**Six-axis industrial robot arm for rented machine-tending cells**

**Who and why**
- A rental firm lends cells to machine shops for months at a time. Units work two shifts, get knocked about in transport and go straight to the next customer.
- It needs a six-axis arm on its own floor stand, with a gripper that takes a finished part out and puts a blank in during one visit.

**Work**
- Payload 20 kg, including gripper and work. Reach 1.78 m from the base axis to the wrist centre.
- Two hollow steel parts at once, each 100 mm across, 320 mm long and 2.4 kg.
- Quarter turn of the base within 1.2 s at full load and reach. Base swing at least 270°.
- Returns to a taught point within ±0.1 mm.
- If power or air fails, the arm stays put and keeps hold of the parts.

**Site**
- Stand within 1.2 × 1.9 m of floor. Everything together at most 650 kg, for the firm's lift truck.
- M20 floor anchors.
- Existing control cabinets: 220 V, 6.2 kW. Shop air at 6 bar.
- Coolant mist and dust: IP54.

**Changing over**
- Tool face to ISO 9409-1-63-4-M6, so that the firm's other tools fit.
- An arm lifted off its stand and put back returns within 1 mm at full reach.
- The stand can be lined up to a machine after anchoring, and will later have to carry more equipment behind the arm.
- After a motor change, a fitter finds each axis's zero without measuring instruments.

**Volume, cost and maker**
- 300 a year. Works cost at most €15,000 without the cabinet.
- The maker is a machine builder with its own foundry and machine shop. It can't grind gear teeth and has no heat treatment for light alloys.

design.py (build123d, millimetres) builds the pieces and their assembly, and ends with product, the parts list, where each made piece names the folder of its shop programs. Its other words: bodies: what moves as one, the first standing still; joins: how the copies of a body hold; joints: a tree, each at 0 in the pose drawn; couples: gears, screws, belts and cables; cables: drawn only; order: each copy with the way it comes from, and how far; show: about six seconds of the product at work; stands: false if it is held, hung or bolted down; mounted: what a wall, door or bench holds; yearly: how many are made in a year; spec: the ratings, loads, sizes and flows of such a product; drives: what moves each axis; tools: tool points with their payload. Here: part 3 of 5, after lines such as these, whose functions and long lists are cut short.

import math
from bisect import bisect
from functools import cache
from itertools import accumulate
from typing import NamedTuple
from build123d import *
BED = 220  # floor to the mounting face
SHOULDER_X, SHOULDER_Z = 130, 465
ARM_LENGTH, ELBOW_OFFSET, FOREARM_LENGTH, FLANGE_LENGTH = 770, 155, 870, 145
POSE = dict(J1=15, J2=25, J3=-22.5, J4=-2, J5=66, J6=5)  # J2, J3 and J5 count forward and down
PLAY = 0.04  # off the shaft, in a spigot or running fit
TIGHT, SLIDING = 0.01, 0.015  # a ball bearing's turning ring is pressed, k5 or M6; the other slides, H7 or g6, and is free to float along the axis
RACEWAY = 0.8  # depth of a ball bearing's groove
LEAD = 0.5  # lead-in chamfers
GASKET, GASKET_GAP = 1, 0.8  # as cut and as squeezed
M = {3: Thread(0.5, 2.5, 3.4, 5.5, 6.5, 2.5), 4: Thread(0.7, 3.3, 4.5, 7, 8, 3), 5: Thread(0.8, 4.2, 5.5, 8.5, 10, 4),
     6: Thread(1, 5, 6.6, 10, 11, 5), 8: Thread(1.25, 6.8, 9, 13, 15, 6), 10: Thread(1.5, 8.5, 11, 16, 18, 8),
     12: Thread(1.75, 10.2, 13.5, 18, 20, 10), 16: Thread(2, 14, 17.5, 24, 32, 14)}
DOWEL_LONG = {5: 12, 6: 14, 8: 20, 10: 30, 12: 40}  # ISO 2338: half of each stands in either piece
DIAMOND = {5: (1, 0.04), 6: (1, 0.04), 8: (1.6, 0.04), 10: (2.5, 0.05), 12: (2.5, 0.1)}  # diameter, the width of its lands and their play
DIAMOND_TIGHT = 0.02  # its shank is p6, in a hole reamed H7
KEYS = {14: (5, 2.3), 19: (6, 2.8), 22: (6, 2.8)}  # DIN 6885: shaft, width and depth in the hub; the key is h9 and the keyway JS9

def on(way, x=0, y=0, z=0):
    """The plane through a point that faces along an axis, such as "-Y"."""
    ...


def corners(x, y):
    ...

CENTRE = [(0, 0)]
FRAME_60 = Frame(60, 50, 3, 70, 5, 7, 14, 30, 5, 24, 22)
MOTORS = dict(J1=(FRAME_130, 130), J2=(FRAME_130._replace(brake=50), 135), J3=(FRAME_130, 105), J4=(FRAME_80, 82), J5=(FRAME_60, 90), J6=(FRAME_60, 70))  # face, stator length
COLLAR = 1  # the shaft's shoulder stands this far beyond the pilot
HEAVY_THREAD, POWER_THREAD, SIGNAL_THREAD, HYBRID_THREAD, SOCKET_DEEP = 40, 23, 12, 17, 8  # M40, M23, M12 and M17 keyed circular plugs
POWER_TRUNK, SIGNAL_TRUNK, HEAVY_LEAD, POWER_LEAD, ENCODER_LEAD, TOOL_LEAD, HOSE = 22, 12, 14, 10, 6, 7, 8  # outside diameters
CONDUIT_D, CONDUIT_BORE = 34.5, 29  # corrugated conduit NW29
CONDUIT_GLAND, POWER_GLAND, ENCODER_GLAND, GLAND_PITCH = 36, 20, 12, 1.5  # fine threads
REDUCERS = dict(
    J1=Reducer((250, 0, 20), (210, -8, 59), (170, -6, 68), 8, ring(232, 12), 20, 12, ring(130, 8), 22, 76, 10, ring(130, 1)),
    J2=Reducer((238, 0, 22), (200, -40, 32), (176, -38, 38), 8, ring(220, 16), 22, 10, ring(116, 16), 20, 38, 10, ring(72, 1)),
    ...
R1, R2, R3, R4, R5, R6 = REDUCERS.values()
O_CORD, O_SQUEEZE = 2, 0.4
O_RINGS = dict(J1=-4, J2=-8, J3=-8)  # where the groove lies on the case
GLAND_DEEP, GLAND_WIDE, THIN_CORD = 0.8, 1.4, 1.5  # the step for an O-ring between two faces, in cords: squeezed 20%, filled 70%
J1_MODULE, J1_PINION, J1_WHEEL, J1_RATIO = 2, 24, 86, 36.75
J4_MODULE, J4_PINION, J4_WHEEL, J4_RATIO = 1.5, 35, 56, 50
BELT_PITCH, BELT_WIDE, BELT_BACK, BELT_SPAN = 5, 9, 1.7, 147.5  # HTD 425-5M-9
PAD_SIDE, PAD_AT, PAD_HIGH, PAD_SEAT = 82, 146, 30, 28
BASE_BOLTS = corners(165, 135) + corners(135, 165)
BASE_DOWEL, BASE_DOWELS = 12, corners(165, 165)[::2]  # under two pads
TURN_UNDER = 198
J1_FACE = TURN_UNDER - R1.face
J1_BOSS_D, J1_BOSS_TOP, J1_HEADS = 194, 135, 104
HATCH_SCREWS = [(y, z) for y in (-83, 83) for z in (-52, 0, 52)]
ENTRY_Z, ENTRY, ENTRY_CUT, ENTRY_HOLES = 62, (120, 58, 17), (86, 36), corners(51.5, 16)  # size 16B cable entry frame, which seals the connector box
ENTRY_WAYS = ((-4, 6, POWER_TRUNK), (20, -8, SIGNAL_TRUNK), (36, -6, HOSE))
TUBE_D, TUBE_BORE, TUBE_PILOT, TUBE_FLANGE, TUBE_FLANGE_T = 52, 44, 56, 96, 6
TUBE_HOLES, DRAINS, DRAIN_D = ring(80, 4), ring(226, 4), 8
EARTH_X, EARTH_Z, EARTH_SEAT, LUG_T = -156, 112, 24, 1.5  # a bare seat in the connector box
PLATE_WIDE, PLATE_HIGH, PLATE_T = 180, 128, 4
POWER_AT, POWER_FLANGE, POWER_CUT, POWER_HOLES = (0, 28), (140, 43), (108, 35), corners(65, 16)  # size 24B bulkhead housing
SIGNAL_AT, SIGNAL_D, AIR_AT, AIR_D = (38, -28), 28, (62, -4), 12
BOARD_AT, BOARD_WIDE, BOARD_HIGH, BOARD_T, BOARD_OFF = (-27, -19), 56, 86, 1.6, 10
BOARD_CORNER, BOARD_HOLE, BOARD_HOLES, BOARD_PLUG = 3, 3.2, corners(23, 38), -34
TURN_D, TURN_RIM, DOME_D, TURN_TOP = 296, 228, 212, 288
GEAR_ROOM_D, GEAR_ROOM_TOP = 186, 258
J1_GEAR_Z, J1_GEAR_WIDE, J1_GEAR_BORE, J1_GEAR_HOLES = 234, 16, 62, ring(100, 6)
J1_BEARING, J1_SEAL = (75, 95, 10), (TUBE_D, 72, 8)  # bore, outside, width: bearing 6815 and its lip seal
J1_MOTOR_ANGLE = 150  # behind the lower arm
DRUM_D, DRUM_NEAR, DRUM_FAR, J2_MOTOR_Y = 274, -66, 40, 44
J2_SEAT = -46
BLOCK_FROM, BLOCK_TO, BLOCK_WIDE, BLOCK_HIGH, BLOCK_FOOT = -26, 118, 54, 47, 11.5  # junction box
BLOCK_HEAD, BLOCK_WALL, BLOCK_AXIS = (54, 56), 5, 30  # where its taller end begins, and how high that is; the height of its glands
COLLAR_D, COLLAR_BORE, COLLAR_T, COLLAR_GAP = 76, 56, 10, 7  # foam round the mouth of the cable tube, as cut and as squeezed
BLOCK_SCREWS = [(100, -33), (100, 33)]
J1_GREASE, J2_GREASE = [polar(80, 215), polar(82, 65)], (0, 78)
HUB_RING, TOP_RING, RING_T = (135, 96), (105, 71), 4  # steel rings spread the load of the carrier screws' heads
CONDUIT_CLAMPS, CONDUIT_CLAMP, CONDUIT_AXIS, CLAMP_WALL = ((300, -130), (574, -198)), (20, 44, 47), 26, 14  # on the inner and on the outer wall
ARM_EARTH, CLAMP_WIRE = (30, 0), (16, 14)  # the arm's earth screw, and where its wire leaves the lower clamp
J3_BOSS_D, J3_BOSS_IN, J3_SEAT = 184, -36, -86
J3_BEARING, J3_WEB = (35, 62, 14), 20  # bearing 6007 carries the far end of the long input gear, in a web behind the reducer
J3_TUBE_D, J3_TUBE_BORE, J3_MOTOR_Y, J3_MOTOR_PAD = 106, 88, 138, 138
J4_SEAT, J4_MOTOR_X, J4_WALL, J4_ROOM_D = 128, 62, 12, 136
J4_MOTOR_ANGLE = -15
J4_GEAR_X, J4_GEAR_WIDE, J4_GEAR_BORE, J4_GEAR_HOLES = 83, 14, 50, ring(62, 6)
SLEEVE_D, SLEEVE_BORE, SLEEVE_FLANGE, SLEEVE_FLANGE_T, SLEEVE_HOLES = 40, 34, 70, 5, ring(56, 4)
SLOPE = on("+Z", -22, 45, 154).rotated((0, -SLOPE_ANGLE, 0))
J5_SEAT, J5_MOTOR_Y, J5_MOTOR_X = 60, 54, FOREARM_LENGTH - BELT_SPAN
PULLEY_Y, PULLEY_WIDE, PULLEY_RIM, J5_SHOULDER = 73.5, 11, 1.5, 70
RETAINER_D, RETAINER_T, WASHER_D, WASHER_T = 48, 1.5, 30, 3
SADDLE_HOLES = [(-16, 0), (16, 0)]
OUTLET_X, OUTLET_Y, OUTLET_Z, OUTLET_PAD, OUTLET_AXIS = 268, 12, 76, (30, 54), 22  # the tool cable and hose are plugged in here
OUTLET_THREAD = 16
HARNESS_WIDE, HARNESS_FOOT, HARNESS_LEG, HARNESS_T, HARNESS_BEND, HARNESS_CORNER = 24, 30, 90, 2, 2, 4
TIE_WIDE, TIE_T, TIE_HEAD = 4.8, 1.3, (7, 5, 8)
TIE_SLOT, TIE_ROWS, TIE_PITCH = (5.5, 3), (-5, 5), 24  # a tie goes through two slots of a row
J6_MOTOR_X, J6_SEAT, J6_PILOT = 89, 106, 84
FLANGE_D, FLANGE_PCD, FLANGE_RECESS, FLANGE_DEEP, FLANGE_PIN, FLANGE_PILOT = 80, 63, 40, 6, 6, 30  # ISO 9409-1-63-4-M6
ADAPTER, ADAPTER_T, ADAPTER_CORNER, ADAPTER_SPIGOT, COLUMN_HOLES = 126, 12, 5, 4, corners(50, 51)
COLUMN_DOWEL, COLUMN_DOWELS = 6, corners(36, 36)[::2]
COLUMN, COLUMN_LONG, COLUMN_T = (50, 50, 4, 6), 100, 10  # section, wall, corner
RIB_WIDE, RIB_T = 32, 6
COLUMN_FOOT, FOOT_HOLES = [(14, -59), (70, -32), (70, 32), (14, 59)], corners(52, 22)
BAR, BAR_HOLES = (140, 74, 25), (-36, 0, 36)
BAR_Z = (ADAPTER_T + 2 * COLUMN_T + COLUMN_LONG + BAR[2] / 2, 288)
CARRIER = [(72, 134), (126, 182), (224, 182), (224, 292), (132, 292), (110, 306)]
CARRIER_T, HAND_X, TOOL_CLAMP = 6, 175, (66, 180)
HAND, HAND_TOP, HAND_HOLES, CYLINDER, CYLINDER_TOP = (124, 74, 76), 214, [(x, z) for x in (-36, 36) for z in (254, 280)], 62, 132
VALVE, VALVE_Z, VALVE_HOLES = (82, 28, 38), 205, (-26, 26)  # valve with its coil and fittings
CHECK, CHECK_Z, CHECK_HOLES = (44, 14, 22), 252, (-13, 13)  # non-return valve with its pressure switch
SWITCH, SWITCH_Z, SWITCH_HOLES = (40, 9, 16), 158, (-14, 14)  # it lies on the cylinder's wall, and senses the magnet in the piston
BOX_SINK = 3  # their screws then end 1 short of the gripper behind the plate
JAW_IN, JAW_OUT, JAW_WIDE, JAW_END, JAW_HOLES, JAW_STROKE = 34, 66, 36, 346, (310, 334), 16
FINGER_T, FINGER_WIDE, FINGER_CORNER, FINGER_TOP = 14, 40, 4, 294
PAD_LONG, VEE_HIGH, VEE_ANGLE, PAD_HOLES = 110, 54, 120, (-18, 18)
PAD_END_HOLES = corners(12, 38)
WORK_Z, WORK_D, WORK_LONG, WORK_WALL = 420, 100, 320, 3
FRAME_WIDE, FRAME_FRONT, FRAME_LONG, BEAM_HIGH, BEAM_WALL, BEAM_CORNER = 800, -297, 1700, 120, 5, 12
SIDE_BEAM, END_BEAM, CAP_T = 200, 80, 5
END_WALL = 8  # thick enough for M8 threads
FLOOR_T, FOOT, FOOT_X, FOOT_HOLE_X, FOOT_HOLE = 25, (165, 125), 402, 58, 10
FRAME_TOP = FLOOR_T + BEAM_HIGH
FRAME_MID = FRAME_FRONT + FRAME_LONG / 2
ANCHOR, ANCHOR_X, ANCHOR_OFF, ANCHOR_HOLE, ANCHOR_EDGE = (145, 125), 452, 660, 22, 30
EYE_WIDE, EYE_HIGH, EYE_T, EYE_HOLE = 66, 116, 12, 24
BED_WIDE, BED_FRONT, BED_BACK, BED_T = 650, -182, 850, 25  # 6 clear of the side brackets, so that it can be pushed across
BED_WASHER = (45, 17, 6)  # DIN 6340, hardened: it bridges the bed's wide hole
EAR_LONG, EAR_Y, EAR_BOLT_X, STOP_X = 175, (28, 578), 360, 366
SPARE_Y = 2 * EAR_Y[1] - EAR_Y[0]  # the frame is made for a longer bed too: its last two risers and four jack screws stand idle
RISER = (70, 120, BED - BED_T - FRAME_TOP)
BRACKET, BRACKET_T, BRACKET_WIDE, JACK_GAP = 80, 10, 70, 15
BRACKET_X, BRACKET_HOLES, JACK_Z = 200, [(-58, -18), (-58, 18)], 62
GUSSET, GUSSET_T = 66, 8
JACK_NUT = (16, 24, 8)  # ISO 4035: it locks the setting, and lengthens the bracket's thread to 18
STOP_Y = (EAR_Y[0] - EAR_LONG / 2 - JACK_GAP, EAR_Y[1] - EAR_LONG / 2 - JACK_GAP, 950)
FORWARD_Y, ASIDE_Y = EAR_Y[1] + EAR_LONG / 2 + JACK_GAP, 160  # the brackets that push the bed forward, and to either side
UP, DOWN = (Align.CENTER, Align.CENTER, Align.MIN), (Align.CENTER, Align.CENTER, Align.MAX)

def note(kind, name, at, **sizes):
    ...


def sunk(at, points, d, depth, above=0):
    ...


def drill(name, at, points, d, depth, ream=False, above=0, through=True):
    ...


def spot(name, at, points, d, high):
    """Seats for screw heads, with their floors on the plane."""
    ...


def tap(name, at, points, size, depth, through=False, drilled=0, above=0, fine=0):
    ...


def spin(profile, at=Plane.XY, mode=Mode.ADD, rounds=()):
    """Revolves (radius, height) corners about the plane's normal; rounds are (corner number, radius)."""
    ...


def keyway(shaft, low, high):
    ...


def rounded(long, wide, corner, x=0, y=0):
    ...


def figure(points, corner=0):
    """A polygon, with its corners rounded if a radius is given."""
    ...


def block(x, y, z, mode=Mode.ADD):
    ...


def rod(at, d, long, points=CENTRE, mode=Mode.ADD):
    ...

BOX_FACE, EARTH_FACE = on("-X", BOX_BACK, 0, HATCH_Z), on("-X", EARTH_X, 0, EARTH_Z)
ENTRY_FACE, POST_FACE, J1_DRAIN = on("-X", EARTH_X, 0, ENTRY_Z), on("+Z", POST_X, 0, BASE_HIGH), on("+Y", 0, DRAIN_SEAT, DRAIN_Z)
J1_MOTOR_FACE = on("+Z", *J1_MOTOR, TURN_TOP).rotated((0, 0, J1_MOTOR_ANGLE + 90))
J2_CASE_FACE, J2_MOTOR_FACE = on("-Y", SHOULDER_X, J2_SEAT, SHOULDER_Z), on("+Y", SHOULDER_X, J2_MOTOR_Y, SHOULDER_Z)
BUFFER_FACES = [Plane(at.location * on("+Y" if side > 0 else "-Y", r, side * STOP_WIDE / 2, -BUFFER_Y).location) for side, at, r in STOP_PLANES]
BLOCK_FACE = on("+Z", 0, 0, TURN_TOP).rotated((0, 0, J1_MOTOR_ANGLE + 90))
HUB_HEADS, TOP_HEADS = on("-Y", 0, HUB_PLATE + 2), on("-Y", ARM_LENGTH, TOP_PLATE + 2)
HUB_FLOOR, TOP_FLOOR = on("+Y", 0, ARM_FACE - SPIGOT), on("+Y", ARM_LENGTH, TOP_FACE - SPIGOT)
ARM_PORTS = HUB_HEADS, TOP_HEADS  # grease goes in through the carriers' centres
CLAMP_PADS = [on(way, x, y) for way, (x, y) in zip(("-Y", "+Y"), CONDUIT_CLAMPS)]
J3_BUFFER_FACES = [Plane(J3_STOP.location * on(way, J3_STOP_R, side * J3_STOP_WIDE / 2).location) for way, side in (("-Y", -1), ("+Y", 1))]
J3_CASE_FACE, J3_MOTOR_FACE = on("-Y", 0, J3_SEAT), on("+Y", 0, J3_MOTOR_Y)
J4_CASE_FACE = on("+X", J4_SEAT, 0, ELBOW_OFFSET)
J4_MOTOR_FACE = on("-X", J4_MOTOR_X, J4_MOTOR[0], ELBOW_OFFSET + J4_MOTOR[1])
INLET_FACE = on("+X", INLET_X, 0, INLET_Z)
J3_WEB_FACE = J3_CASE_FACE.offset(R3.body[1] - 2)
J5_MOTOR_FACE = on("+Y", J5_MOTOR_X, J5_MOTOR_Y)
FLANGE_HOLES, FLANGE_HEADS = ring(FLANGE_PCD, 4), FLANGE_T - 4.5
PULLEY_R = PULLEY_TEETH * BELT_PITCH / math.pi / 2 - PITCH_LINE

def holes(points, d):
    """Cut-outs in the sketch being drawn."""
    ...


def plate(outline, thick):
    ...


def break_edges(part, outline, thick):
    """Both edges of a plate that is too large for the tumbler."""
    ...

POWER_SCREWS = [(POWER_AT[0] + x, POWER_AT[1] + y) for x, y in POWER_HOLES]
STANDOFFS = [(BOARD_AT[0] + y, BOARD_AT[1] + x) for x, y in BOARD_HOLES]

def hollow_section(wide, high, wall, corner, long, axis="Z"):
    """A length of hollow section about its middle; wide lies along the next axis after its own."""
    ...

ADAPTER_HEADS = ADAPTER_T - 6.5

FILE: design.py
@cache
def make_adapter():
    top, r = on("+Z", z=ADAPTER_T), (FLANGE_RECESS - PLAY) / 2
    with BuildPart() as adapter:
        extrude(rounded(ADAPTER, ADAPTER, ADAPTER_CORNER), ADAPTER_T)
        spin([(0, -ADAPTER_SPIGOT), (r - LEAD, -ADAPTER_SPIGOT), (r, LEAD - ADAPTER_SPIGOT), (r, 0), (0, 0)])
        spot("screw heads", on("+Z", z=ADAPTER_HEADS), FLANGE_HOLES, M[6].sink, ADAPTER_T - ADAPTER_HEADS)
        drill("flange screws", on("+Z", z=ADAPTER_HEADS), FLANGE_HOLES, M[6].clear, ADAPTER_HEADS)
        drill("dowel", top, [(FLANGE_PCD / 2, 0)], FLANGE_PIN, ADAPTER_T, ream=True)
        tap("column screws", top, COLUMN_HOLES, 8, ADAPTER_T, through=True)
        drill("column dowels", top, COLUMN_DOWELS, COLUMN_DOWEL, ADAPTER_T, ream=True)
    return adapter.part


@cache
def make_column_head():
    with BuildPart() as part:
        with BuildSketch(mode=Mode.PRIVATE) as outline:
            RectangleRounded(ADAPTER + 4, ADAPTER + 4, 5)
            holes(COLUMN_HOLES, M[8].clear + 1)
            holes(CENTRE, 30)
        plate(outline.sketch, COLUMN_T)
        drill("dowels", on("-Z"), [(x, -y) for x, y in COLUMN_DOWELS], COLUMN_DOWEL, COLUMN_T, ream=True)
    return part.part


@cache
def make_column():
    with BuildPart() as part:
        hollow_section(*COLUMN, COLUMN_LONG)
    return part.part


@cache
def make_column_rib():
    with BuildPart() as part:
        plate(figure(corners(RIB_WIDE / 2, COLUMN_LONG / 2)), RIB_T)
    return part.part

@cache
def make_column_foot():
    with BuildPart() as part:
        plate(figure(COLUMN_FOOT + [(-x, -y) for x, y in COLUMN_FOOT], 5), COLUMN_T)
        tap("carrier bar screws", on("+Z", z=COLUMN_T), FOOT_HOLES, 8, COLUMN_T, through=True)
    return part.part


@cache
def make_carrier_bar():
    with BuildPart() as bar:
        note("saw", "section", Plane.XY, axis="X", long=BAR[0], section=dict(type="rect", w=BAR[1], h=BAR[2]))
        Box(*BAR)
        drill("column screws", on("+Z", z=BAR[2] / 2), FOOT_HOLES, M[8].clear, BAR[2])
        for way, side in (("+Y", 1), ("-Y", -1)):
            tap("carrier plate screws", on(way, 0, side * BAR[1] / 2), [(x, 0) for x in BAR_HOLES], 6, 14)
    return bar.part


BAR_SCREWS = [(x, z) for x in BAR_HOLES for z in BAR_Z]
HAND_SCREWS = [(side * HAND_X + x, z) for side in (-1, 1) for x, z in HAND_HOLES]
VALVE_SCREWS = [(side * HAND_X + x, VALVE_Z) for side in (-1, 1) for x in VALVE_HOLES]
CHECK_SCREWS = [(side * HAND_X + x, CHECK_Z) for side in (-1, 1) for x in CHECK_HOLES]
TOOL_CLAMP_SCREWS = [(TOOL_CLAMP[0], TOOL_CLAMP[1] + x) for x, _ in SADDLE_HOLES]


@cache
def make_carrier_plate():
    """Its y is the tool's z."""
    top, outline = on("+Z", z=CARRIER_T), figure(CARRIER + [(-x, y) for x, y in CARRIER[::-1]], 6)
    with BuildPart() as part:
        plate(outline, CARRIER_T)
        break_edges(part, outline, CARRIER_T)
        drill("bar and gripper screws", top, BAR_SCREWS + HAND_SCREWS, M[6].clear, CARRIER_T)
        tap("valve and clamp screws", top, VALVE_SCREWS + CHECK_SCREWS + TOOL_CLAMP_SCREWS, 4, CARRIER_T, through=True)
    return part.part


FINGER_END = WORK_Z + VEE_HIGH / 2
JAW_HEADS, PAD_HEADS = FINGER_T - 6.5, FINGER_T - 5.5


@cache
def make_finger():
    """Its x is the tool's z, and its z points away from the work."""
    jaw, pad = [(z, 0) for z in JAW_HOLES], [(WORK_Z + z, 0) for z in PAD_HOLES]
    with BuildPart() as finger:
        extrude(rounded(FINGER_END - FINGER_TOP, FINGER_WIDE, FINGER_CORNER, (FINGER_END + FINGER_TOP) / 2), FINGER_T)
        for name, points, size, heads in (("jaw screws", jaw, 6, JAW_HEADS), ("pad screws", pad, 5, PAD_HEADS)):
            spot("heads of the " + name, on("+Z", z=heads), points, M[size].sink, FINGER_T - heads)
            drill(name, on("+Z", z=heads), points, M[size].clear, heads)
    return finger.part


VEE_ROOT = WORK_D / 2 / math.sin(math.radians(VEE_ANGLE / 2))
VEE_LIP = VEE_ROOT - VEE_HIGH / 2 / math.tan(math.radians(VEE_ANGLE / 2))


@cache
def make_vee_pad():
    """About the work's axis, z."""
    outline = [(JAW_OUT, -VEE_HIGH / 2), (JAW_OUT, VEE_HIGH / 2), (VEE_LIP, VEE_HIGH / 2), (VEE_ROOT, 0), (VEE_LIP, -VEE_HIGH / 2)]
    note("saw", "section", Plane.XY, axis="Z", long=PAD_LONG, section=dict(type="polygon", outline=outline))
    with BuildPart() as pad:
        extrude(figure(outline), PAD_LONG / 2, both=True)
        tap("finger screws", on("+X", JAW_OUT), [(y, 0) for y in PAD_HOLES], 5, 10)
        drill("end holes", on("+X", JAW_OUT), PAD_END_HOLES, 5, 18)
    return pad.part


# ================================================================ floor frame
BRACKET_OFF = FRAME_MID - (BED_FRONT - JACK_GAP)  # the end brackets' faces, from the frame's middle
END_OFF = (FRAME_LONG - END_BEAM) / 2


@cache
def make_side_beam():
    with BuildPart() as beam:
        hollow_section(BEAM_HIGH, SIDE_BEAM, BEAM_WALL, BEAM_CORNER, FRAME_LONG - 2 * END_BEAM, "Y")
    return beam.part


@cache
def make_end_beam():
    with BuildPart() as beam:
        hollow_section(END_BEAM, BEAM_HIGH, END_WALL, BEAM_CORNER, FRAME_WIDE - 2 * CAP_T, "X")
        points = [(side * BRACKET_X + across, END_OFF - BRACKET_OFF + along) for side in (-1, 1) for along, across in BRACKET_HOLES]
        tap("bracket screws", on("+Z", z=BEAM_HIGH / 2), points, 8, END_WALL, through=True)
    return beam.part


@cache
def make_beam_cap():
    with BuildPart() as part:
        plate(rounded(END_BEAM, BEAM_HIGH, BEAM_CORNER), CAP_T)
    return part.part


@cache
def make_foot():
    with BuildPart() as part:
        plate(rounded(*FOOT, 6), FLOOR_T)
        drill("floor pin", on("+Z", z=FLOOR_T), [(FOOT_HOLE_X, 0)], FOOT_HOLE, FLOOR_T)
    return part.part


@cache
def make_anchor_plate():
    with BuildPart() as part:
        with BuildSketch(mode=Mode.PRIVATE) as outline:
            RectangleRounded(*ANCHOR, 6)
            holes([(ANCHOR[0] / 2 - ANCHOR_EDGE, 0)], ANCHOR_HOLE)
        plate(outline.sketch, FLOOR_T)
    return part.part


@cache
def make_lifting_eye():
    with BuildPart() as part:
        with BuildSketch(mode=Mode.PRIVATE) as outline:
            Rectangle(EYE_WIDE, EYE_HIGH, align=Align.MIN)
            fillet(outline.vertices().sort_by_distance((EYE_WIDE, EYE_HIGH))[0], 45)
            holes([(EYE_WIDE / 2 - 2, EYE_HIGH - 46)], EYE_HOLE)
        plate(outline.sketch, EYE_T)
    return part.part


@cache
def make_riser():
    note("saw", "section", Plane.XY, axis="Y", long=RISER[1], section=dict(type="rect", w=RISER[2], h=RISER[0]))
    with BuildPart() as riser:
        Box(*RISER)
        tap("bed screw", on("+Z", z=RISER[2] / 2), CENTRE, 16, 26)
    return riser.part


BED_BOLTS = [(side * EAR_BOLT_X, y) for side in (-1, 1) for y in EAR_Y]


@cache
def make_bed_plate():
    with BuildPart() as part:
        with BuildSketch(mode=Mode.PRIVATE) as outline:
            with Locations((0, (BED_FRONT + BED_BACK) / 2)):
                Rectangle(BED_WIDE, BED_BACK - BED_FRONT)
            with Locations(*[(0, y) for y in EAR_Y]):
                Rectangle(FRAME_WIDE, EAR_LONG)
            fillet(outline.vertices(), 4)
        plate(outline.sketch, BED_T)
        break_edges(part, outline.sketch, BED_T)
        drill("riser screws", on("+Z", z=BED_T), BED_BOLTS, 22, BED_T)
        tap("robot screws", on("+Z", z=BED_T), BASE_BOLTS, 16, BED_T, through=True)
        drill("robot dowels", on("+Z", z=BED_T), [(y, -x) for x, y in BASE_DOWELS], BASE_DOWEL, BED_T, ream=True)
    return part.part


def bracket(screwed):
    """A length of angle along z with its heel on the axis: one leg lies along x, the other stands along y."""
    note("saw", "section", Plane.XY, axis="Z", long=BRACKET_WIDE, section=dict(type="angle", w=BRACKET, h=BRACKET, wall=BRACKET_T))
    with BuildPart() as angle:
        extrude(figure([(0, 0), (BRACKET, 0), (BRACKET, BRACKET_T), (BRACKET_T, BRACKET_T), (BRACKET_T, BRACKET), (0, BRACKET)]), BRACKET_WIDE / 2, both=True)
        tap("jack screw", on("-X"), [(JACK_Z, 0)], 16, BRACKET_T, through=True)
        if screwed:
            drill("foot screws", on("-Y"), [(-along, across) for along, across in BRACKET_HOLES], M[8].clear, BRACKET_T)
    return angle.part


@cache
def make_gusset():
    with BuildPart() as part:
        plate(figure([(6, 0), (GUSSET, 0), (GUSSET, 6), (6, GUSSET), (0, GUSSET), (0, 6)]), GUSSET_T)
    return part.part


@cache
def make_end_bracket():
    return bracket(screwed=True)


@cache
def make_side_bracket():
    return bracket(screwed=False)


# ================================================================ bought pieces
def tube(d, hole, low, high, mode=Mode.ADD):
    spin([(hole / 2, low), (d / 2, low), (d / 2, high), (hole / 2, high)], mode=mode)


def socket(at, key, deep):
    with BuildSketch(at) as hexagon:
        RegularPolygon(key / 2, 6, major_radius=False)
    extrude(hexagon.sketch, -deep, mode=Mode.SUBTRACT)


@cache
def make_screw(size, long):
    """ISO 4762."""
    r, head = size / 2, M[size].head / 2
    with BuildPart() as screw:
        spin([(0, -long), (r - 0.4, -long), (r, 0.4 - long), (r, 0), (head, 0), (head, 0.9 * size), (head - 0.1 * size, size), (0, size)])
        socket(Plane.XY.offset(size), M[size].key, 0.55 * size)
    return screw.part


@cache
def make_button_screw(size, long):
    """ISO 7380."""
    r, head, high = size / 2, {5: 4.75, 6: 5.25}[size], 0.55 * size
    with BuildPart() as screw:
        spin([(0, -long), (r, -long), (r, 0), (head, 0), (head, 0.15 * high), (0.8 * head, 0.65 * high), (0.5 * head, high), (0, high)])
        socket(Plane.XY.offset(high), size - 2, 0.7 * high)
    return screw.part


@cache
def make_ring(d, hole, high, low=0):
    with BuildPart() as part:
        tube(d, hole, low, low + high)
    return part.part


@cache
def make_stepped(*steps, hole=0):
    """Diameters with the heights between which they stand."""
    with BuildPart() as part:
        for d, low, high in steps:
            tube(d, hole, low, high)
    return part.part


def make_inner_ring(hole, d, wide):
    rim = hole + 0.3 * (d - hole)
    with BuildPart() as part:
        tube(rim, hole, 0, wide)
        tube(rim, rim - 2 * RACEWAY, 0.3 * wide, 0.7 * wide, Mode.SUBTRACT)
    return part.part


def make_outer_ring(hole, d, wide):
    """With its shields and its balls, which run in the inner ring's raceway."""
    rim = hole + 0.3 * (d - hole)
    with BuildPart() as part:
        tube(d, d - 0.3 * (d - hole), 0, wide)
        tube(d - 0.3 * (d - hole), rim + 0.1, 0.3, wide - 0.3)
        tube(rim + 0.1, rim - 2 * RACEWAY + PLAY, 0.3 * wide + PLAY, 0.7 * wide - PLAY)
    return part.part


def make_lip_seal(shaft, d, wide):
    lip = shaft / 2 - 0.15
    with BuildPart() as seal:
        spin([(lip + 1, 0), (d / 2 + 0.05, 0), (d / 2 + 0.05, wide), (d / 2 - 1.5, wide), (d / 2 - 1.5, 1.5), (lip + 2.5, 1.5), (lip + 2.5, wide - 1), (lip, wide - 2)])
    return seal.part


def o_ring_bore(axis):
    return REDUCERS[axis].body[0] - 2 * (O_CORD - O_SQUEEZE)


@cache
def make_o_ring(hole, cord=O_CORD):
    with BuildPart() as part:
        Torus((hole + cord) / 2, cord / 2)
    return part.part


def key(frame, low, high):
    wide, deep = KEYS[frame.shaft]
    block((0, frame.shaft / 2 + deep - 0.3), (-wide / 2, wide / 2), (low, high))


def motor_outline(frame):
    """The square, with its corners relieved for the screws."""
    relief = frame.side / 2 - frame.holes[0][0] + M[frame.screw].head / 2 + 1
    with BuildSketch() as outline:
        Rectangle(frame.side, frame.side)
        with Locations(*corners(frame.side / 2, frame.side / 2)):
            RectangleRounded(2 * relief, 2 * relief, M[frame.screw].head / 2, mode=Mode.SUBTRACT)
    return outline.sketch


def sockets(axis):
    """The planes of a motor's sockets, with their threads: power and brake, then the encoder. Small motors have one for all."""
    frame, long = MOTORS[axis]
    first = on("+X", frame.side / 2, 0, -long - frame.brake / 2)
    if frame.side < 100:
        return [(first, HYBRID_THREAD)]
    return [(first, HEAVY_THREAD if axis == "J2" else POWER_THREAD), (on("+X", frame.side / 2, 0, -long - frame.brake - frame.encoder / 2), SIGNAL_THREAD)]


def make_stator(axis):
    """The motor's housing with its winding; the face is z = 0 and the shaft points to +z."""
    frame, long = MOTORS[axis]
    with BuildPart() as stator:
        extrude(rounded(frame.side, frame.side, frame.side / 12 + 1), -frame.flange)
        extrude(motor_outline(frame), -long)
        tube(frame.pilot - PLAY, 0, 0, frame.pilot_high)
        sunk(Plane.XY, frame.holes, M[frame.screw].clear, frame.flange)
        tube(frame.side / 2 + 1, 0, 12 - long, -frame.flange - 4, Mode.SUBTRACT)
        tube(frame.shaft + 4, 0, -long, frame.pilot_high, Mode.SUBTRACT)
    return stator.part


def make_rotor(axis):
    frame, long = MOTORS[axis]
    with BuildPart() as rotor:
        tube(frame.shaft - PLAY / 2, 0, 0, frame.shaft_long)
        tube(frame.shaft + 4 - PLAY, 0, -long - frame.brake - frame.encoder / 2, frame.pilot_high + COLLAR)
        tube(frame.side / 2, 0, 13 - long, -frame.flange - 5)
        key(frame, frame.pilot_high + 5, frame.shaft_long - 2)
        sunk(Plane.XY.offset(frame.shaft_long), CENTRE, frame.end_screw, 16)
    return rotor.part


def make_brake(axis):
    frame, long = MOTORS[axis]
    at, thread = sockets(axis)[0]
    with BuildPart() as brake:
        extrude(Plane.XY.offset(-long) * motor_outline(frame), -frame.brake)
        tube(frame.shaft + 5, 0, -long - frame.brake, -long, Mode.SUBTRACT)
        sunk(at, CENTRE, thread, SOCKET_DEEP + 1)
    return brake.part


def make_encoder(axis):
    frame, long = MOTORS[axis]
    top = -long - frame.brake
    with BuildPart() as encoder:
        spin([(0, top - frame.encoder), (0.42 * frame.side, top - frame.encoder), (0.44 * frame.side, top), (0, top)], rounds=[(1, frame.side / 16)])
        tube(frame.shaft + 5, 0, top - frame.encoder / 2 - 1, top, Mode.SUBTRACT)
        for at, thread in sockets(axis)[1:]:
            rod(at.offset(-16), thread + 8, 16)
            sunk(at, CENTRE, thread, SOCKET_DEEP + 1)
    return encoder.part


PLUG_LONG = {HEAVY_THREAD: 50, POWER_THREAD: 38, SIGNAL_THREAD: 22, HYBRID_THREAD: 22}


def make_plug(thread):
    return make_stepped((thread, -SOCKET_DEEP, 0), (thread + 3, 0, 0.6 * PLUG_LONG[thread]), (thread, 0, PLUG_LONG[thread]))


CYCLOIDAL, DISC_T = ("J1", "J2", "J3"), 10
CUPS = dict(J4=(102, 24), J5=(82, 8), J6=(82, 16))  # the flexspline's room: diameter, and the height of its floor


def races(axis):
    """The main bearing's rings: depth, width and their heights."""
    unit = REDUCERS[axis]
    if axis in CYCLOIDAL:
        return 8, 10, [unit.output[1] + 3, unit.body[2] - 12]
    return (8, 12, [14]) if axis == "J4" else (8, 6, [unit.body[2] - 7])


def disc_heights(axis):
    return [REDUCERS[axis].output[1] + 16 + k * (DISC_T + 1) for k in range(2)]


def make_reducer_case(axis):
    unit = REDUCERS[axis]
    with BuildPart() as case:
        tube(unit.flange[0] - PLAY, unit.bore, *unit.flange[1:])
        tube(unit.body[0] - PLAY, unit.bore, *unit.body[1:])
        tube(unit.output[0] + 0.4, 0, unit.body[1] if axis in CYCLOIDAL else unit.output[1] - 1, unit.face, Mode.SUBTRACT)
        if axis in CUPS:
            tube(CUPS[axis][0] + 3, 0, unit.output[1] - 1, CUPS[axis][1] + 2.5, Mode.SUBTRACT)
        sunk(Plane.XY.offset(unit.flange[2]), unit.case_holes, M[unit.case_screw].clear, unit.flange[2] - unit.flange[1])
        if 0 < unit.head_at < unit.flange[2]:
            sunk(Plane.XY.offset(unit.head_at), unit.case_holes, M[unit.case_screw].sink, 0, unit.flange[2])
        if axis in O_RINGS:
            tube(unit.body[0] + 1, o_ring_bore(axis), O_RINGS[axis] - 0.7 * O_CORD, O_RINGS[axis] + 0.7 * O_CORD, Mode.SUBTRACT)
    return case.part


def make_reducer_output(axis):
    """The carrier of a cycloidal unit, or the flexspline and inner ring of a strain-wave unit."""
    unit, (deep, wide, heights) = REDUCERS[axis], races(axis)
    d, low, high = unit.output
    with BuildPart() as output:
        tube(d - PLAY, {"J1": unit.bore, "J4": SLEEVE_D + 6, "J5": 0}.get(axis, 16), low, high)
        for z in heights:
            tube(d, d - 2 * deep - PLAY, z - PLAY, z + wide + PLAY, Mode.SUBTRACT)
        if axis in CYCLOIDAL:
            first, last = disc_heights(axis)
            tube(d, 0.6 * d, first - 0.5, last + DISC_T + 0.5, Mode.SUBTRACT)
            tube(unit.bore, 0, low, 6, Mode.SUBTRACT)
        else:
            cup, floor = CUPS[axis]
            tube(cup + 2, 0.6 * cup, low, floor + 2)
            tube(cup, 0, low, floor, Mode.SUBTRACT)
        if axis == "J6":
            tube(FLANGE_PILOT, 0, high - 3.5, high, Mode.SUBTRACT)
            tube(FLANGE_PILOT + 2 * GLAND_WIDE * THIN_CORD, 0, high - GLAND_DEEP * THIN_CORD, high, Mode.SUBTRACT)
        sunk(Plane.XY.offset(high), unit.out_holes, unit.out_screw, unit.out_deep)
        sunk(Plane.XY.offset(high), unit.dowel_holes, unit.dowel, DOWEL_LONG[unit.dowel] / 2 + 1)
    return output.part


def make_main_bearing(axis):
    deep, wide, _ = races(axis)
    return make_ring(REDUCERS[axis].output[0] + 0.4, REDUCERS[axis].output[0] - 2 * deep, wide)


def make_cycloid_disc(axis):
    return make_ring(REDUCERS[axis].output[0] + 0.4, 0.6 * REDUCERS[axis].output[0] + 3, DISC_T)


J1_INPUT_FACE, J4_INPUT_FACE = on("-Z", z=TURN_UNDER - J1_GEAR_Z), on("-Z", z=J4_GEAR_X + J4_GEAR_WIDE - J4_SEAT)
IN_LINE, DRAW_SEAT = dict(J2=J2_SEAT - J2_MOTOR_Y, J3=J3_SEAT - J3_MOTOR_Y, J6=J6_MOTOR_X - J6_SEAT), 4  # motor faces; a screw draws the input onto the shaft
J5_INPUT_END = on("-Z", z=J5_SEAT - J5_MOTOR_Y - FRAME_60.shaft_long)


def make_reducer_input(axis):
    """The input gear or the wave generator, with what it takes to be driven."""
    unit, frame = REDUCERS[axis], MOTORS[axis][0]
    d = unit.bore - PLAY
    with BuildPart() as shaft:
        if axis in CUPS:
            tube(CUPS[axis][0] - 1, 0, unit.output[1] + 1, CUPS[axis][1] - 1)
        if axis in ("J1", "J4"):
            at, pilot, screws, size, hole = (J1_INPUT_FACE, J1_GEAR_BORE, J1_GEAR_HOLES, 5, TUBE_D + 2) if axis == "J1" else (J4_INPUT_FACE, J4_GEAR_BORE, J4_GEAR_HOLES, 4, SLEEVE_D + 4)
            z = at.origin.Z
            tube(d, 0, z, 20)
            tube(2 * math.hypot(*screws[0]) + 2.5 * size, 0, z, z + 13)
            tube(pilot - PLAY, 0, z - 5, z)
            tube(hole, 0, z - 5, unit.face, Mode.SUBTRACT)
            sunk(at, screws, size, 11)
        elif axis == "J5":
            end, shoulder = J5_INPUT_END.origin.Z, J5_SEAT - J5_SHOULDER
            tube(d, 0, shoulder, 0)
            tube(frame.shaft - PLAY / 2, 0, end, shoulder)
            key(frame, end + 2, shoulder - 1)
            sunk(J5_INPUT_END, CENTRE, frame.end_screw, 13)
        else:
            motor, screw = IN_LINE[axis], M[frame.end_screw]
            end = motor + frame.shaft_long
            tube(d, 0, motor + frame.pilot_high + COLLAR, 5)
            if axis == "J3":
                shoulder = unit.body[1] - 2
                tube(d, J3_BEARING[0] + TIGHT, motor, shoulder, Mode.SUBTRACT)
                tube(d, J3_BEARING[0] - 1, motor, shoulder - J3_BEARING[2], Mode.SUBTRACT)
            tube(15, 0, end, end + DRAW_SEAT)
            tube(frame.shaft, 0, motor, end + 1, Mode.SUBTRACT)
            keyway(frame.shaft, motor, end + 1)
            sunk(Plane.XY.offset(end + DRAW_SEAT), CENTRE, screw.clear, DRAW_SEAT)
            tube(screw.sink, 0, end + DRAW_SEAT, unit.face, Mode.SUBTRACT)
    return shaft.part


def make_belt():
    """About the wrist pulley; the motor's lies to -x."""
    with BuildPart() as belt:
        with BuildSketch(), Locations((-BELT_SPAN / 2, 0)):
            SlotCenterToCenter(BELT_SPAN, 2 * (PULLEY_R + BELT_BACK))
            SlotCenterToCenter(BELT_SPAN, 2 * PULLEY_R, mode=Mode.SUBTRACT)
        extrude(amount=BELT_WIDE)
    return belt.part


GLANDS = {CONDUIT_GLAND: (41, 26), POWER_GLAND: (24, 22), ENCODER_GLAND: (15, 18)}  # across flats, and the length outside the wall


def make_gland(thread, cable):
    """A cable gland or a conduit fitting, as it grips."""
    flats, long = GLANDS[thread]
    with BuildPart() as fitting:
        add(make_nut(thread - 4, flats, 5))
        tube(thread, 0, -BLOCK_WALL, 5)
        tube(flats - 1, 0, 5, long)
        tube(min(cable, CONDUIT_BORE), 0, -BLOCK_WALL, long, Mode.SUBTRACT)
        tube(cable, 0, 6, long, Mode.SUBTRACT)
    return fitting.part


def make_conduit_clamp():
    """A hinged clip; the arm's earth wire leaves the conduit by the small hole beside it."""
    long, wide, high = CONDUIT_CLAMP
    with BuildPart() as clamp:
        Box(long, wide, high, align=UP)
        fillet(clamp.edges().filter_by(Axis.X).group_by(Axis.Z)[-1], 18)
        rod(on("+X", -long / 2, 0, CONDUIT_AXIS), CONDUIT_D, long, mode=Mode.SUBTRACT)
        rod(on("+X", -long / 2, *CLAMP_WIRE), 4, long / 2, mode=Mode.SUBTRACT)
        sunk(on("-Z"), CENTRE, 6, 8)
    return clamp.part


def make_entry_frame():
    with BuildPart() as frame:
        extrude(rounded(*ENTRY[:2], 6), ENTRY[2])
        sunk(Plane.XY, ENTRY_HOLES, M[5].clear, 0, ENTRY[2])
        for x, y, d in ENTRY_WAYS:
            sunk(Plane.XY, [(x, y)], d, 0, ENTRY[2])
    return frame.part


def make_dowel(d, long):
    """ISO 2338."""
    with BuildPart() as pin:
        Cylinder(d / 2, long, align=UP)
        chamfer(pin.edges().filter_by(GeomType.CIRCLE), 0.1 * d)
    return pin.part


def make_diamond_pin(d, long):
    """Its round half lies under z = 0 and is pressed in; its head bears on two lands, and is relieved along x."""
    (land, play), waist = DIAMOND[d], 0.35 * d
    tip = math.sqrt((d - play) ** 2 - land ** 2) / 2 * waist / (waist - land / 2)
    with BuildPart() as pin:
        Cylinder((d - play) / 2, long / 2, align=UP)
        chamfer(pin.edges().sort_by(Axis.Z)[-1], 0.1 * d)
        extrude(figure([(waist, 0), (0, tip), (-waist, 0), (0, -tip)]), long / 2, mode=Mode.INTERSECT)
        Cylinder((d + DIAMOND_TIGHT) / 2, long / 2, align=DOWN)
        chamfer(pin.edges().sort_by(Axis.Z)[0], 0.1 * d)
    return pin.part


def make_power_inlet():
    with BuildPart() as inlet:
        extrude(rounded(*POWER_FLANGE, 4), 4)
        extrude(rounded(POWER_CUT[0] + 6, POWER_CUT[1] + 6, 4), 28)
        extrude(rounded(POWER_CUT[0] - 6, POWER_CUT[1] - 6, 2), -18)
        extrude(Plane.XY.offset(16) * rounded(*POWER_CUT, 2), 12, mode=Mode.SUBTRACT)
        sunk(Plane.XY, POWER_HOLES, M[4].clear, 0, 4)
    return inlet.part


def make_bulkhead(d):
    return make_stepped((d, -14, 16), (d + 7, 0, 4), hole=d / 2)


def make_nut(d, flats, high):
    with BuildPart() as nut:
        with BuildSketch():
            RegularPolygon(flats / 2, 6, major_radius=False)
            holes(CENTRE, d)
        extrude(amount=high)
    return nut.part


LUG_BARREL, LUG_HIGH = -9, 14


def make_earth_lug():
    """A toothed ring terminal with its barrel bent up."""
    with BuildPart() as lug:
        tube(12, M[6].clear, 0, LUG_T)
        block((LUG_BARREL, -5), (-2, 2), (0, LUG_T))
        rod(Plane.XY, 4.5, LUG_HIGH, [(LUG_BARREL, 0)])
    return lug.part


def make_grease_plug(size=8):
    with BuildPart() as plug:
        tube(size, 0, -size, 0)
        socket(Plane.XY, size / 2, size / 2)
    return plug.part


CLAMP_HIGH, CLAMP_WAYS = 14, ((-8, TOOL_LEAD), (8, HOSE))  # where the tool cable and the air hose lie, and their diameters


OUTLET_HEX, OUTLET_REACH = 5, 24


def make_tool_socket():
    with BuildPart() as panel:
        add(make_nut(SIGNAL_THREAD, 19, OUTLET_HEX))
        tube(OUTLET_THREAD, 0, -10, 0)
        sunk(Plane.XY.offset(OUTLET_HEX), CENTRE, SIGNAL_THREAD, SOCKET_DEEP + 1)
    return panel.part


def angled(low, lead):
    """The head of an angled plug or union; its lead leaves toward +x."""
    tube(15, 0, low, OUTLET_AXIS + 8)
    rod(on("+X", 0, 0, OUTLET_AXIS), 13, OUTLET_REACH)
    sunk(on("+X", OUTLET_REACH, 0, OUTLET_AXIS), CENTRE, lead, 12)


def make_tool_plug():
    with BuildPart() as plug:
        tube(SIGNAL_THREAD, 0, OUTLET_HEX - SOCKET_DEEP, OUTLET_HEX)
        angled(OUTLET_HEX, TOOL_LEAD)
    return plug.part


def make_air_outlet():
    with BuildPart() as union:
        add(make_nut(HOSE, 19, OUTLET_HEX))
        tube(OUTLET_THREAD, HOSE, -10, 0)
        angled(OUTLET_HEX, HOSE)
        tube(HOSE - 1, 0, 0, OUTLET_AXIS + 4, Mode.SUBTRACT)
        rod(on("+X", 0, 0, OUTLET_AXIS), HOSE - 2, OUTLET_REACH, mode=Mode.SUBTRACT)
    return union.part


def make_cable_clamp():
    with BuildPart() as clamp:
        extrude(rounded(42, 30, 5), CLAMP_HIGH)
        for y, d in CLAMP_WAYS:
            rod(on("+X", -25, y, CLAMP_HIGH / 2), d + 0.2, 50, mode=Mode.SUBTRACT)
        sunk(Plane.XY, SADDLE_HOLES, M[4].clear, 0, CLAMP_HIGH)
    return clamp.part


def make_cable_tie(*held):
    """Drawn tight through two slots of a bracket, whose face is y = 0, and round what lies on it: (x, diameter)."""
    with BuildPart() as tie:
        for grow, mode in ((TIE_T, Mode.ADD), (0, Mode.SUBTRACT)):
            with BuildSketch():
                with Locations((0, -HARNESS_T / 2)):
                    Rectangle(TIE_PITCH - TIE_SLOT[1] + 2 * grow, HARNESS_T + 2 * grow)
                for x, d in held:
                    with Locations((x, d / 2)):
                        Circle(d / 2 + grow)
                make_hull()
            extrude(amount=TIE_WIDE / 2, both=True, mode=mode)
        with Locations(held[0]), Locations((0, TIE_T / 2)):
            Box(*TIE_HEAD, align=(Align.CENTER, Align.MIN, Align.CENTER))
    return tie.part


HAND_END = HAND_TOP + HAND[2]
SWITCH_FACE, SWITCH_TAPS = on("-Y", 0, -CYLINDER / 2, SWITCH_Z).rotated((0, -90, 0)), [(x, 0) for x in SWITCH_HOLES]


def guide(play, x, mode):
    block(x, (-JAW_WIDE / 2 - play, JAW_WIDE / 2 + play), (HAND_END - 18 - play, HAND_END + 1), mode)
    block(x, (-JAW_WIDE / 2 - 4 - play, JAW_WIDE / 2 + 4 + play), (HAND_END - 18 - play, HAND_END - 10 + play), mode)


def make_gripper_body():
    with BuildPart() as hand:
        extrude(Plane.XY.offset(HAND_TOP) * rounded(*HAND[:2], 4), HAND[2])
        extrude(Plane.XY.offset(CYLINDER_TOP) * rounded(CYLINDER, CYLINDER, 10), HAND_TOP - CYLINDER_TOP)
        guide(PLAY, (-HAND[0], HAND[0]), Mode.SUBTRACT)
        for at, points in hand_faces():
            sunk(at, points, 6, 13)
        sunk(SWITCH_FACE, SWITCH_TAPS, 4, 5)
    return hand.part


def hand_faces():
    return [(on("-Y", 0, -HAND[1] / 2), HAND_HOLES), (on("+Y", 0, HAND[1] / 2), [(x, -z) for x, z in HAND_HOLES])]


JAW_FACE, JAW_TAPS = on("+X", JAW_OUT), [(0, z) for z in JAW_HOLES]


def make_gripper_jaw():
    with BuildPart() as jaw:
        guide(0, (4, JAW_OUT), Mode.ADD)
        block((-JAW_STROKE - 8, 4), (0.5, 10), (HAND_END - 17, HAND_END - 5))  # its rack
        block((0, JAW_STROKE + 13), (-10.5, 0), (HAND_END - 17.5, HAND_END - 4.5), Mode.SUBTRACT)
        block((JAW_IN, JAW_OUT), (-JAW_WIDE / 2, JAW_WIDE / 2), (HAND_END + 1, JAW_END))
        sunk(JAW_FACE, JAW_TAPS, 6, 16)
    return jaw.part


VALVE_END, VALVE_SOCKETS = on("+X", VALVE[0] / 2, 0, VALVE[1] / 2), [(-9, 0), (9, 0)]  # the tool cable comes in at one, and goes on from the other


def make_screwed_box(size, screws, plugs=()):
    """A valve or a switch block, on its back."""
    with BuildPart() as box:
        extrude(rounded(size[0], size[2], 2), size[1])
        if plugs:
            sunk(VALVE_END, plugs, SIGNAL_THREAD, SOCKET_DEEP + 1)
        sunk(Plane.XY, [(x, 0) for x in screws], M[4].clear, 0, size[1])
        sunk(Plane.XY.offset(size[1] - BOX_SINK), [(x, 0) for x in screws], M[4].sink, 0, BOX_SINK)
    return box.part


def make_workpiece():
    """A hollow steel shell with a tapered nose toward +z."""
    r, half, wall = WORK_D / 2, WORK_LONG / 2, WORK_WALL
    with BuildPart() as work:
        spin([(0, -half), (r, -half), (r, half - 40), (24, half), (24 - wall, half - 1), (r - wall, half - 41), (r - wall, wall - half), (0, wall - half)], rounds=[(1, 25), (6, 25 - wall)])
    return work.part


# ================================================================ where everything stands
BASE = Pos(0, 0, BED) * Rot(0, 0, -90)
TURN = BASE * Rot(0, 0, POSE["J1"])
ARM = TURN * Pos(SHOULDER_X, 0, SHOULDER_Z) * Rot(0, POSE["J2"] - 90, 0)
ELBOW = ARM * Pos(ARM_LENGTH, 0, 0) * Rot(0, 90 + POSE["J3"], 0)
FORE = ELBOW * Pos(0, 0, ELBOW_OFFSET) * Rot(POSE["J4"], 0, 0)
WRIST = FORE * Pos(FOREARM_LENGTH, 0, 0) * Rot(0, POSE["J5"], 0)
TOOL = WRIST * Pos(FLANGE_LENGTH, 0, 0) * Rot(0, 90, 0) * Rot(0, 0, POSE["J6"])
ROOM, FLIP, HALF_TURN = Location(), Rot(180, 0, 0), Rot(0, 0, 180)


def spots(frame, at=Plane.XY, points=CENTRE, up=0):
    return [frame * at.location * Pos(x, y, up) for x, y in points]


def dowels(frame, at, points, d):
    """Dowels that stand half on either side of a joint face."""
    return spots(frame, at, points, -DOWEL_LONG[d] / 2)


def spun(angle):
    return Rot(0, 0, angle)


def diamonds(frame, at, points, head=ROOM):
    """Diamond pins in a joint face, each relieved toward the face's centre."""
    return [frame * at.location * Pos(x, y) * spun(math.degrees(math.atan2(y, x))) * head for x, y in points]


CASE = dict(J1=TURN * on("-Z", z=TURN_UNDER).location, J2=TURN * J2_CASE_FACE.location, J3=ELBOW * J3_CASE_FACE.location,
            J4=ELBOW * J4_CASE_FACE.location, J5=FORE * on("-Y", FOREARM_LENGTH, J5_SEAT).location, J6=WRIST * on("+X", J6_SEAT).location)
OUTPUT = dict(J1=BASE * on("-Z", z=TURN_UNDER).location, J2=ARM * on("-Y", 0, J2_SEAT).location, J3=ARM * on("-Y", ARM_LENGTH, J3_SEAT).location,
              J4=FORE * on("+X", J4_SEAT).location, J5=WRIST * on("-Y", 0, J5_SEAT).location, J6=TOOL * Pos(0, 0, J6_SEAT - FLANGE_LENGTH))
INPUT = dict(CASE, J1=CASE["J1"] * spun(-J1_MOTOR_ANGLE), J4=CASE["J4"] * spun(J4_MOTOR_ANGLE))

SHAFT = dict(J1=TURN * J1_MOTOR_FACE.location * FLIP, J2=TURN * J2_MOTOR_FACE.location * FLIP, J3=ELBOW * J3_MOTOR_FACE.location * FLIP,
             J4=ELBOW * J4_MOTOR_FACE.location * FLIP, J5=FORE * J5_MOTOR_FACE.location, J6=WRIST * on("+X", J6_MOTOR_X).location)
STATOR = {axis: SHAFT[axis] * spun(angle) for axis, angle in dict(J1=0, J2=-90, J3=0, J4=180, J5=180, J6=180).items()}  # turned to where its sockets face
ROTOR = dict(SHAFT, J1=SHAFT["J1"] * spun(180 / J1_PINION - 90), J4=SHAFT["J4"] * spun(180 + J4_MOTOR_ANGLE + 180 / J4_PINION))  # a gap toward the wheel
PLUGS = {axis: [STATOR[axis] * at.location for at, _ in sockets(axis)] for axis in MOTORS}
PLUG_NAMES = {HEAVY_THREAD: "J2 power plug", POWER_THREAD: "Power plug", SIGNAL_THREAD: "Signal plug", HYBRID_THREAD: "Hybrid plug"}
IN_GLAND, IN_THIN_GLAND = -GLAND_DEEP * O_CORD / 2, -GLAND_DEEP * THIN_CORD / 2  # an O-ring's middle, from the face that its step is cut in

# for each axis: the bodies that carry its motor and case, its output, and its input
CARRIED = dict(J1=("turntable", "frame", "J1 gear"), J2=("turntable", "lower arm", "J2 rotor"), J3=("elbow", "lower arm", "J3 rotor"),
               J4=("elbow", "forearm", "J4 gear"), J5=("forearm", "wrist", "J5 pulley"), J6=("wrist", "tool", "J6 rotor"))
AT, BODIES = {}, {"frame": []}


def stand(moves_with, places):
    for name, locations in places.items():
        for location in locations:
            AT.setdefault(name, []).append(location)
            BODIES.setdefault(moves_with, []).append(f"{name}-{len(AT[name])}")


for axis, (carrier, driven, geared) in CARRIED.items():
    unit, frame = REDUCERS[axis], MOTORS[axis][0]
    heads = Plane.XY.offset(unit.head_at) if unit.head_at > 0 else on("-Z", z=unit.head_at)
    stand(carrier, {f"{axis} stator": [STATOR[axis]], f"{axis} brake": [STATOR[axis]], f"{axis} encoder": [STATOR[axis]],
                    f"{axis} motor screw": spots(STATOR[axis], on("-Z", z=-frame.flange), frame.holes),
                    f"{axis} reducer case": [CASE[axis]], f"{axis} main bearing": [CASE[axis] * Pos(0, 0, z) for z in races(axis)[2]],
                    f"{axis} case screw": spots(CASE[axis], heads, unit.case_holes)})
    stand(carrier, {PLUG_NAMES[thread]: [at] for at, (_, thread) in zip(PLUGS[axis], sockets(axis))})
    stand(driven, {f"{axis} reducer output": [OUTPUT[axis]], f"{axis} dowel": diamonds(OUTPUT[axis], Plane.XY.offset(unit.face), unit.dowel_holes, FLIP)})
    stand(geared, {f"{axis} reducer input": [INPUT[axis]]})
    stand(f"{axis} rotor", {f"{axis} rotor": [ROTOR[axis]]})
    if axis in IN_LINE:
        stand(geared, {f"{axis} input screw": [ROTOR[axis] * Pos(0, 0, frame.shaft_long + DRAW_SEAT)]})
    if axis in CYCLOIDAL:
        stand(carrier, {f"{axis} cycloid disc": [CASE[axis] * Pos(0, 0, z) for z in disc_heights(axis)]})
    if axis in O_RINGS:
        stand(carrier, {f"{axis} O-ring": [CASE[axis] * Pos(0, 0, O_RINGS[axis])]})

MIDDLE = Pos(0, FRAME_MID, 0)
ENDS, SIDES = [MIDDLE, MIDDLE * HALF_TURN], (-1, 1)
BEAM_Z = FLOOR_T + BEAM_HIGH / 2
UPRIGHT = Plane((0, 0, 0), x_dir=(0, -1, 0), z_dir=(-1, 0, 0)).location  # a bracket that pushes toward +y
END_BRACKETS = [end * Pos(side * BRACKET_X, -BRACKET_OFF, FRAME_TOP) * UPRIGHT for end in ENDS for side in SIDES]
SIDE_BRACKETS = [Pos(side * STOP_X, y, FRAME_TOP) * UPRIGHT for y in STOP_Y for side in SIDES]
SIDE_BRACKETS += [Pos(side * STOP_X, FORWARD_Y, FRAME_TOP) * HALF_TURN * UPRIGHT for side in SIDES]
ASIDE_JACKS = [Pos(side * (BED_WIDE / 2 + JACK_GAP), ASIDE_Y, FRAME_TOP) * spun(90 * side) * UPRIGHT for side in SIDES]  # their brackets have the foot under the bed, and no gusset
ANCHORS = [end * Pos(ANCHOR_X, off, 0) for end in ENDS for off in (-ANCHOR_OFF, 0, ANCHOR_OFF)]
HATCH = BASE * BOX_FACE.location * Pos(0, 0, GASKET_GAP)
OUTSIDE, SQUEEZED = Plane.XY.offset(PLATE_T), (GASKET_GAP - GASKET) / 2
BOARD = HATCH * Pos(*BOARD_AT, PLATE_T - BOARD_OFF) * FLIP * spun(90)
EARTH = BASE * EARTH_FACE.location
stand("frame", {
    "Side beam": [MIDDLE * Pos(side * (FRAME_WIDE - SIDE_BEAM) / 2, 0, BEAM_Z) for side in SIDES],
    "End beam": [end * Pos(0, -END_OFF, BEAM_Z) for end in ENDS],
    "Beam cap": [end * on(way, side * (FRAME_WIDE / 2 - CAP_T), -END_OFF, BEAM_Z).location for end in ENDS for way, side in (("-X", -1), ("+X", 1))],
    "Foot": [end * Pos(side * FOOT_X, 54 - FRAME_LONG / 2, 0) * spun(90 - 90 * side) for end in ENDS for side in SIDES],
    "Anchor plate": ANCHORS,
    "Lifting eye": [at * on("-Y", FRAME_WIDE / 2 - ANCHOR_X, EYE_T / 2, FLOOR_T).location for at in ANCHORS],
    "Riser": spots(ROOM, points=[(side * EAR_BOLT_X, y) for side in SIDES for y in (*EAR_Y, SPARE_Y)], up=FRAME_TOP + RISER[2] / 2),
    "Side bracket": SIDE_BRACKETS + [b * Pos(BRACKET_T, 0, 0) * Rot(0, 180, 0) for b in ASIDE_JACKS], "End bracket": END_BRACKETS,
    "Gusset": [b * Pos(BRACKET_T, BRACKET_T, (side * (BRACKET_WIDE - GUSSET_T) - GUSSET_T) / 2) for b, side in zip(SIDE_BRACKETS, 4 * SIDES)],
    "Bracket screw": [at for b in END_BRACKETS for at in spots(b, on("+Y", 0, BRACKET_T), [(-along, across) for along, across in BRACKET_HOLES])],
    "Jack screw": [b * on("+X", 35 - JACK_GAP, JACK_Z).location for b in END_BRACKETS + SIDE_BRACKETS + ASIDE_JACKS],
    "Jack nut": [b * on("+X", -JACK_NUT[2], JACK_Z).location for b in END_BRACKETS + SIDE_BRACKETS + ASIDE_JACKS],
    "Bed plate": [Pos(0, 0, BED - BED_T)],
    "Bed washer": spots(ROOM, points=BED_BOLTS, up=BED), "Bed screw": spots(ROOM, points=BED_BOLTS, up=BED + BED_WASHER[2]),
    "Base": [BASE], "Drain plug": spots(BASE, J1_DRAIN),
    "Base dowel": dowels(BASE, Plane.XY, BASE_DOWELS[:1], BASE_DOWEL), "Base diamond pin": diamonds(BASE, Plane.XY, BASE_DOWELS[1:]),
    "Entry frame": spots(BASE, ENTRY_FACE), "Entry frame screw": spots(BASE, ENTRY_FACE, ENTRY_HOLES, ENTRY[2]),
    "Anchor washer": spots(BASE, points=BASE_BOLTS, up=PAD_SEAT), "Anchor screw": spots(BASE, points=BASE_BOLTS, up=PAD_SEAT + 3),
    "J1 output screw": spots(BASE, on("-Z", z=J1_HEADS), R1.out_holes),
    "Cable tube": [BASE * Pos(0, 0, J1_HEADS)], "Cable tube screw": spots(BASE, on("-Z", z=J1_HEADS - TUBE_FLANGE_T), TUBE_HOLES),
    "J1 carrier O-ring": [BASE * Pos(0, 0, J1_FACE + IN_GLAND)], "Cable tube O-ring": spots(BASE, on("-Z", z=J1_HEADS), up=IN_GLAND),
    "Stop post": spots(BASE, POST_FACE), "Stop sleeve": spots(BASE, POST_FACE), "Earth lug": [EARTH], "Earth screw": [EARTH * Pos(0, 0, LUG_T)],
    "Connector gasket": spots(BASE, BOX_FACE, up=SQUEEZED), "Connector plate": [HATCH], "Connector plate screw": spots(HATCH, OUTSIDE, HATCH_SCREWS),
    "Power inlet": spots(HATCH, OUTSIDE, [POWER_AT]), "Power inlet screw": spots(HATCH, OUTSIDE, POWER_SCREWS, 4),
    "Signal inlet": spots(HATCH, OUTSIDE, [SIGNAL_AT]), "Signal inlet nut": spots(HATCH, points=[SIGNAL_AT], up=-4),
    "Air inlet": spots(HATCH, OUTSIDE, [AIR_AT]), "Air inlet nut": spots(HATCH, points=[AIR_AT], up=-4),
    "Stand-off": [at * FLIP for at in spots(HATCH, OUTSIDE, STANDOFFS)],
    "Battery board": [BOARD], "Board screw": spots(BOARD, points=BOARD_HOLES, up=BOARD_T)})

BLOCK = TURN * BLOCK_FACE.location
GLAND_NAMES = ["Conduit fitting", "Power gland", "Encoder gland", "J2 power gland", "Encoder gland"]
CENTRE_GEAR = TURN * Pos(0, 0, J1_GEAR_Z) * spun(J1_MOTOR_ANGLE)
stand("turntable", {
    "Turntable": [TURN], "Gear bearing outer ring": [TURN * Pos(0, 0, GEAR_ROOM_TOP)],
    "J1 seal": [TURN * Pos(0, 0, GEAR_ROOM_TOP + J1_BEARING[2] + 2 + J1_SEAL[2]) * FLIP],
    "Buffer": [TURN * flank.location for flank in BUFFER_FACES],
    "Motor O-ring": [*spots(TURN, J1_MOTOR_FACE, up=IN_GLAND), *spots(TURN, J2_MOTOR_FACE, up=IN_GLAND)],
    "Tube collar": [BLOCK * Pos(0, 0, BLOCK_FOOT - (COLLAR_GAP + COLLAR_T) / 2)],
    "Shoulder junction": [BLOCK], "Shoulder junction screw": spots(BLOCK, points=BLOCK_SCREWS, up=BLOCK_FOOT),
    "Grease plug": spots(TURN, points=J1_GREASE, up=TURN_TOP) + spots(TURN, J2_MOTOR_FACE, [J2_GREASE])})
stand("J1 gear", {"Centre gear": [CENTRE_GEAR], "Centre gear screw": spots(CENTRE_GEAR, points=J1_GEAR_HOLES, up=J1_GEAR_WIDE),
                  "Gear bearing inner ring": [TURN * Pos(0, 0, GEAR_ROOM_TOP)]})
for axis in ("J1", "J4"):
    end = ROTOR[axis] * Pos(0, 0, MOTORS[axis][0].shaft_long + 0.5)
    stand(f"{axis} rotor", {f"{axis} pinion": [ROTOR[axis]], "Pinion washer": [end], "Pinion screw": [end * Pos(0, 0, WASHER_T)]})

ARM_EARTH_AT = ARM * HUB_HEADS.location * Pos(*ARM_EARTH) * HALF_TURN
stand("lower arm", {
    "Lower arm": [ARM], "J2 pressure ring": spots(ARM, HUB_HEADS), "J3 pressure ring": spots(ARM, TOP_HEADS),
    "J2 output screw": spots(ARM, HUB_HEADS, R2.out_holes, RING_T), "J3 output screw": spots(ARM, TOP_HEADS, R3.out_holes, RING_T),
    "J3 buffer": [ARM * flank.location for flank in J3_BUFFER_FACES],
    "Carrier O-ring": [*spots(ARM, HUB_FLOOR, up=IN_GLAND), *spots(ARM, TOP_FLOOR, up=IN_GLAND)], "Grease plug": [ARM * port.location for port in ARM_PORTS],
    "Conduit clamp": [ARM * pad.location for pad in CLAMP_PADS], "Conduit clamp screw": [ARM * pad.offset(-CLAMP_WALL).location * FLIP for pad in CLAMP_PADS],
    "Earth lug": [ARM_EARTH_AT], "Earth screw": [ARM_EARTH_AT * Pos(0, 0, LUG_T)]})

LID, INLET = ELBOW * SLOPE.location * Pos(0, 0, GASKET_GAP), ELBOW * INLET_FACE.location
J4_GEAR = ELBOW * on("+X", J4_GEAR_X, 0, ELBOW_OFFSET).location * spun(J4_MOTOR_ANGLE)
INPUT_BEARING = spots(ELBOW, J3_WEB_FACE, up=-J3_BEARING[2])
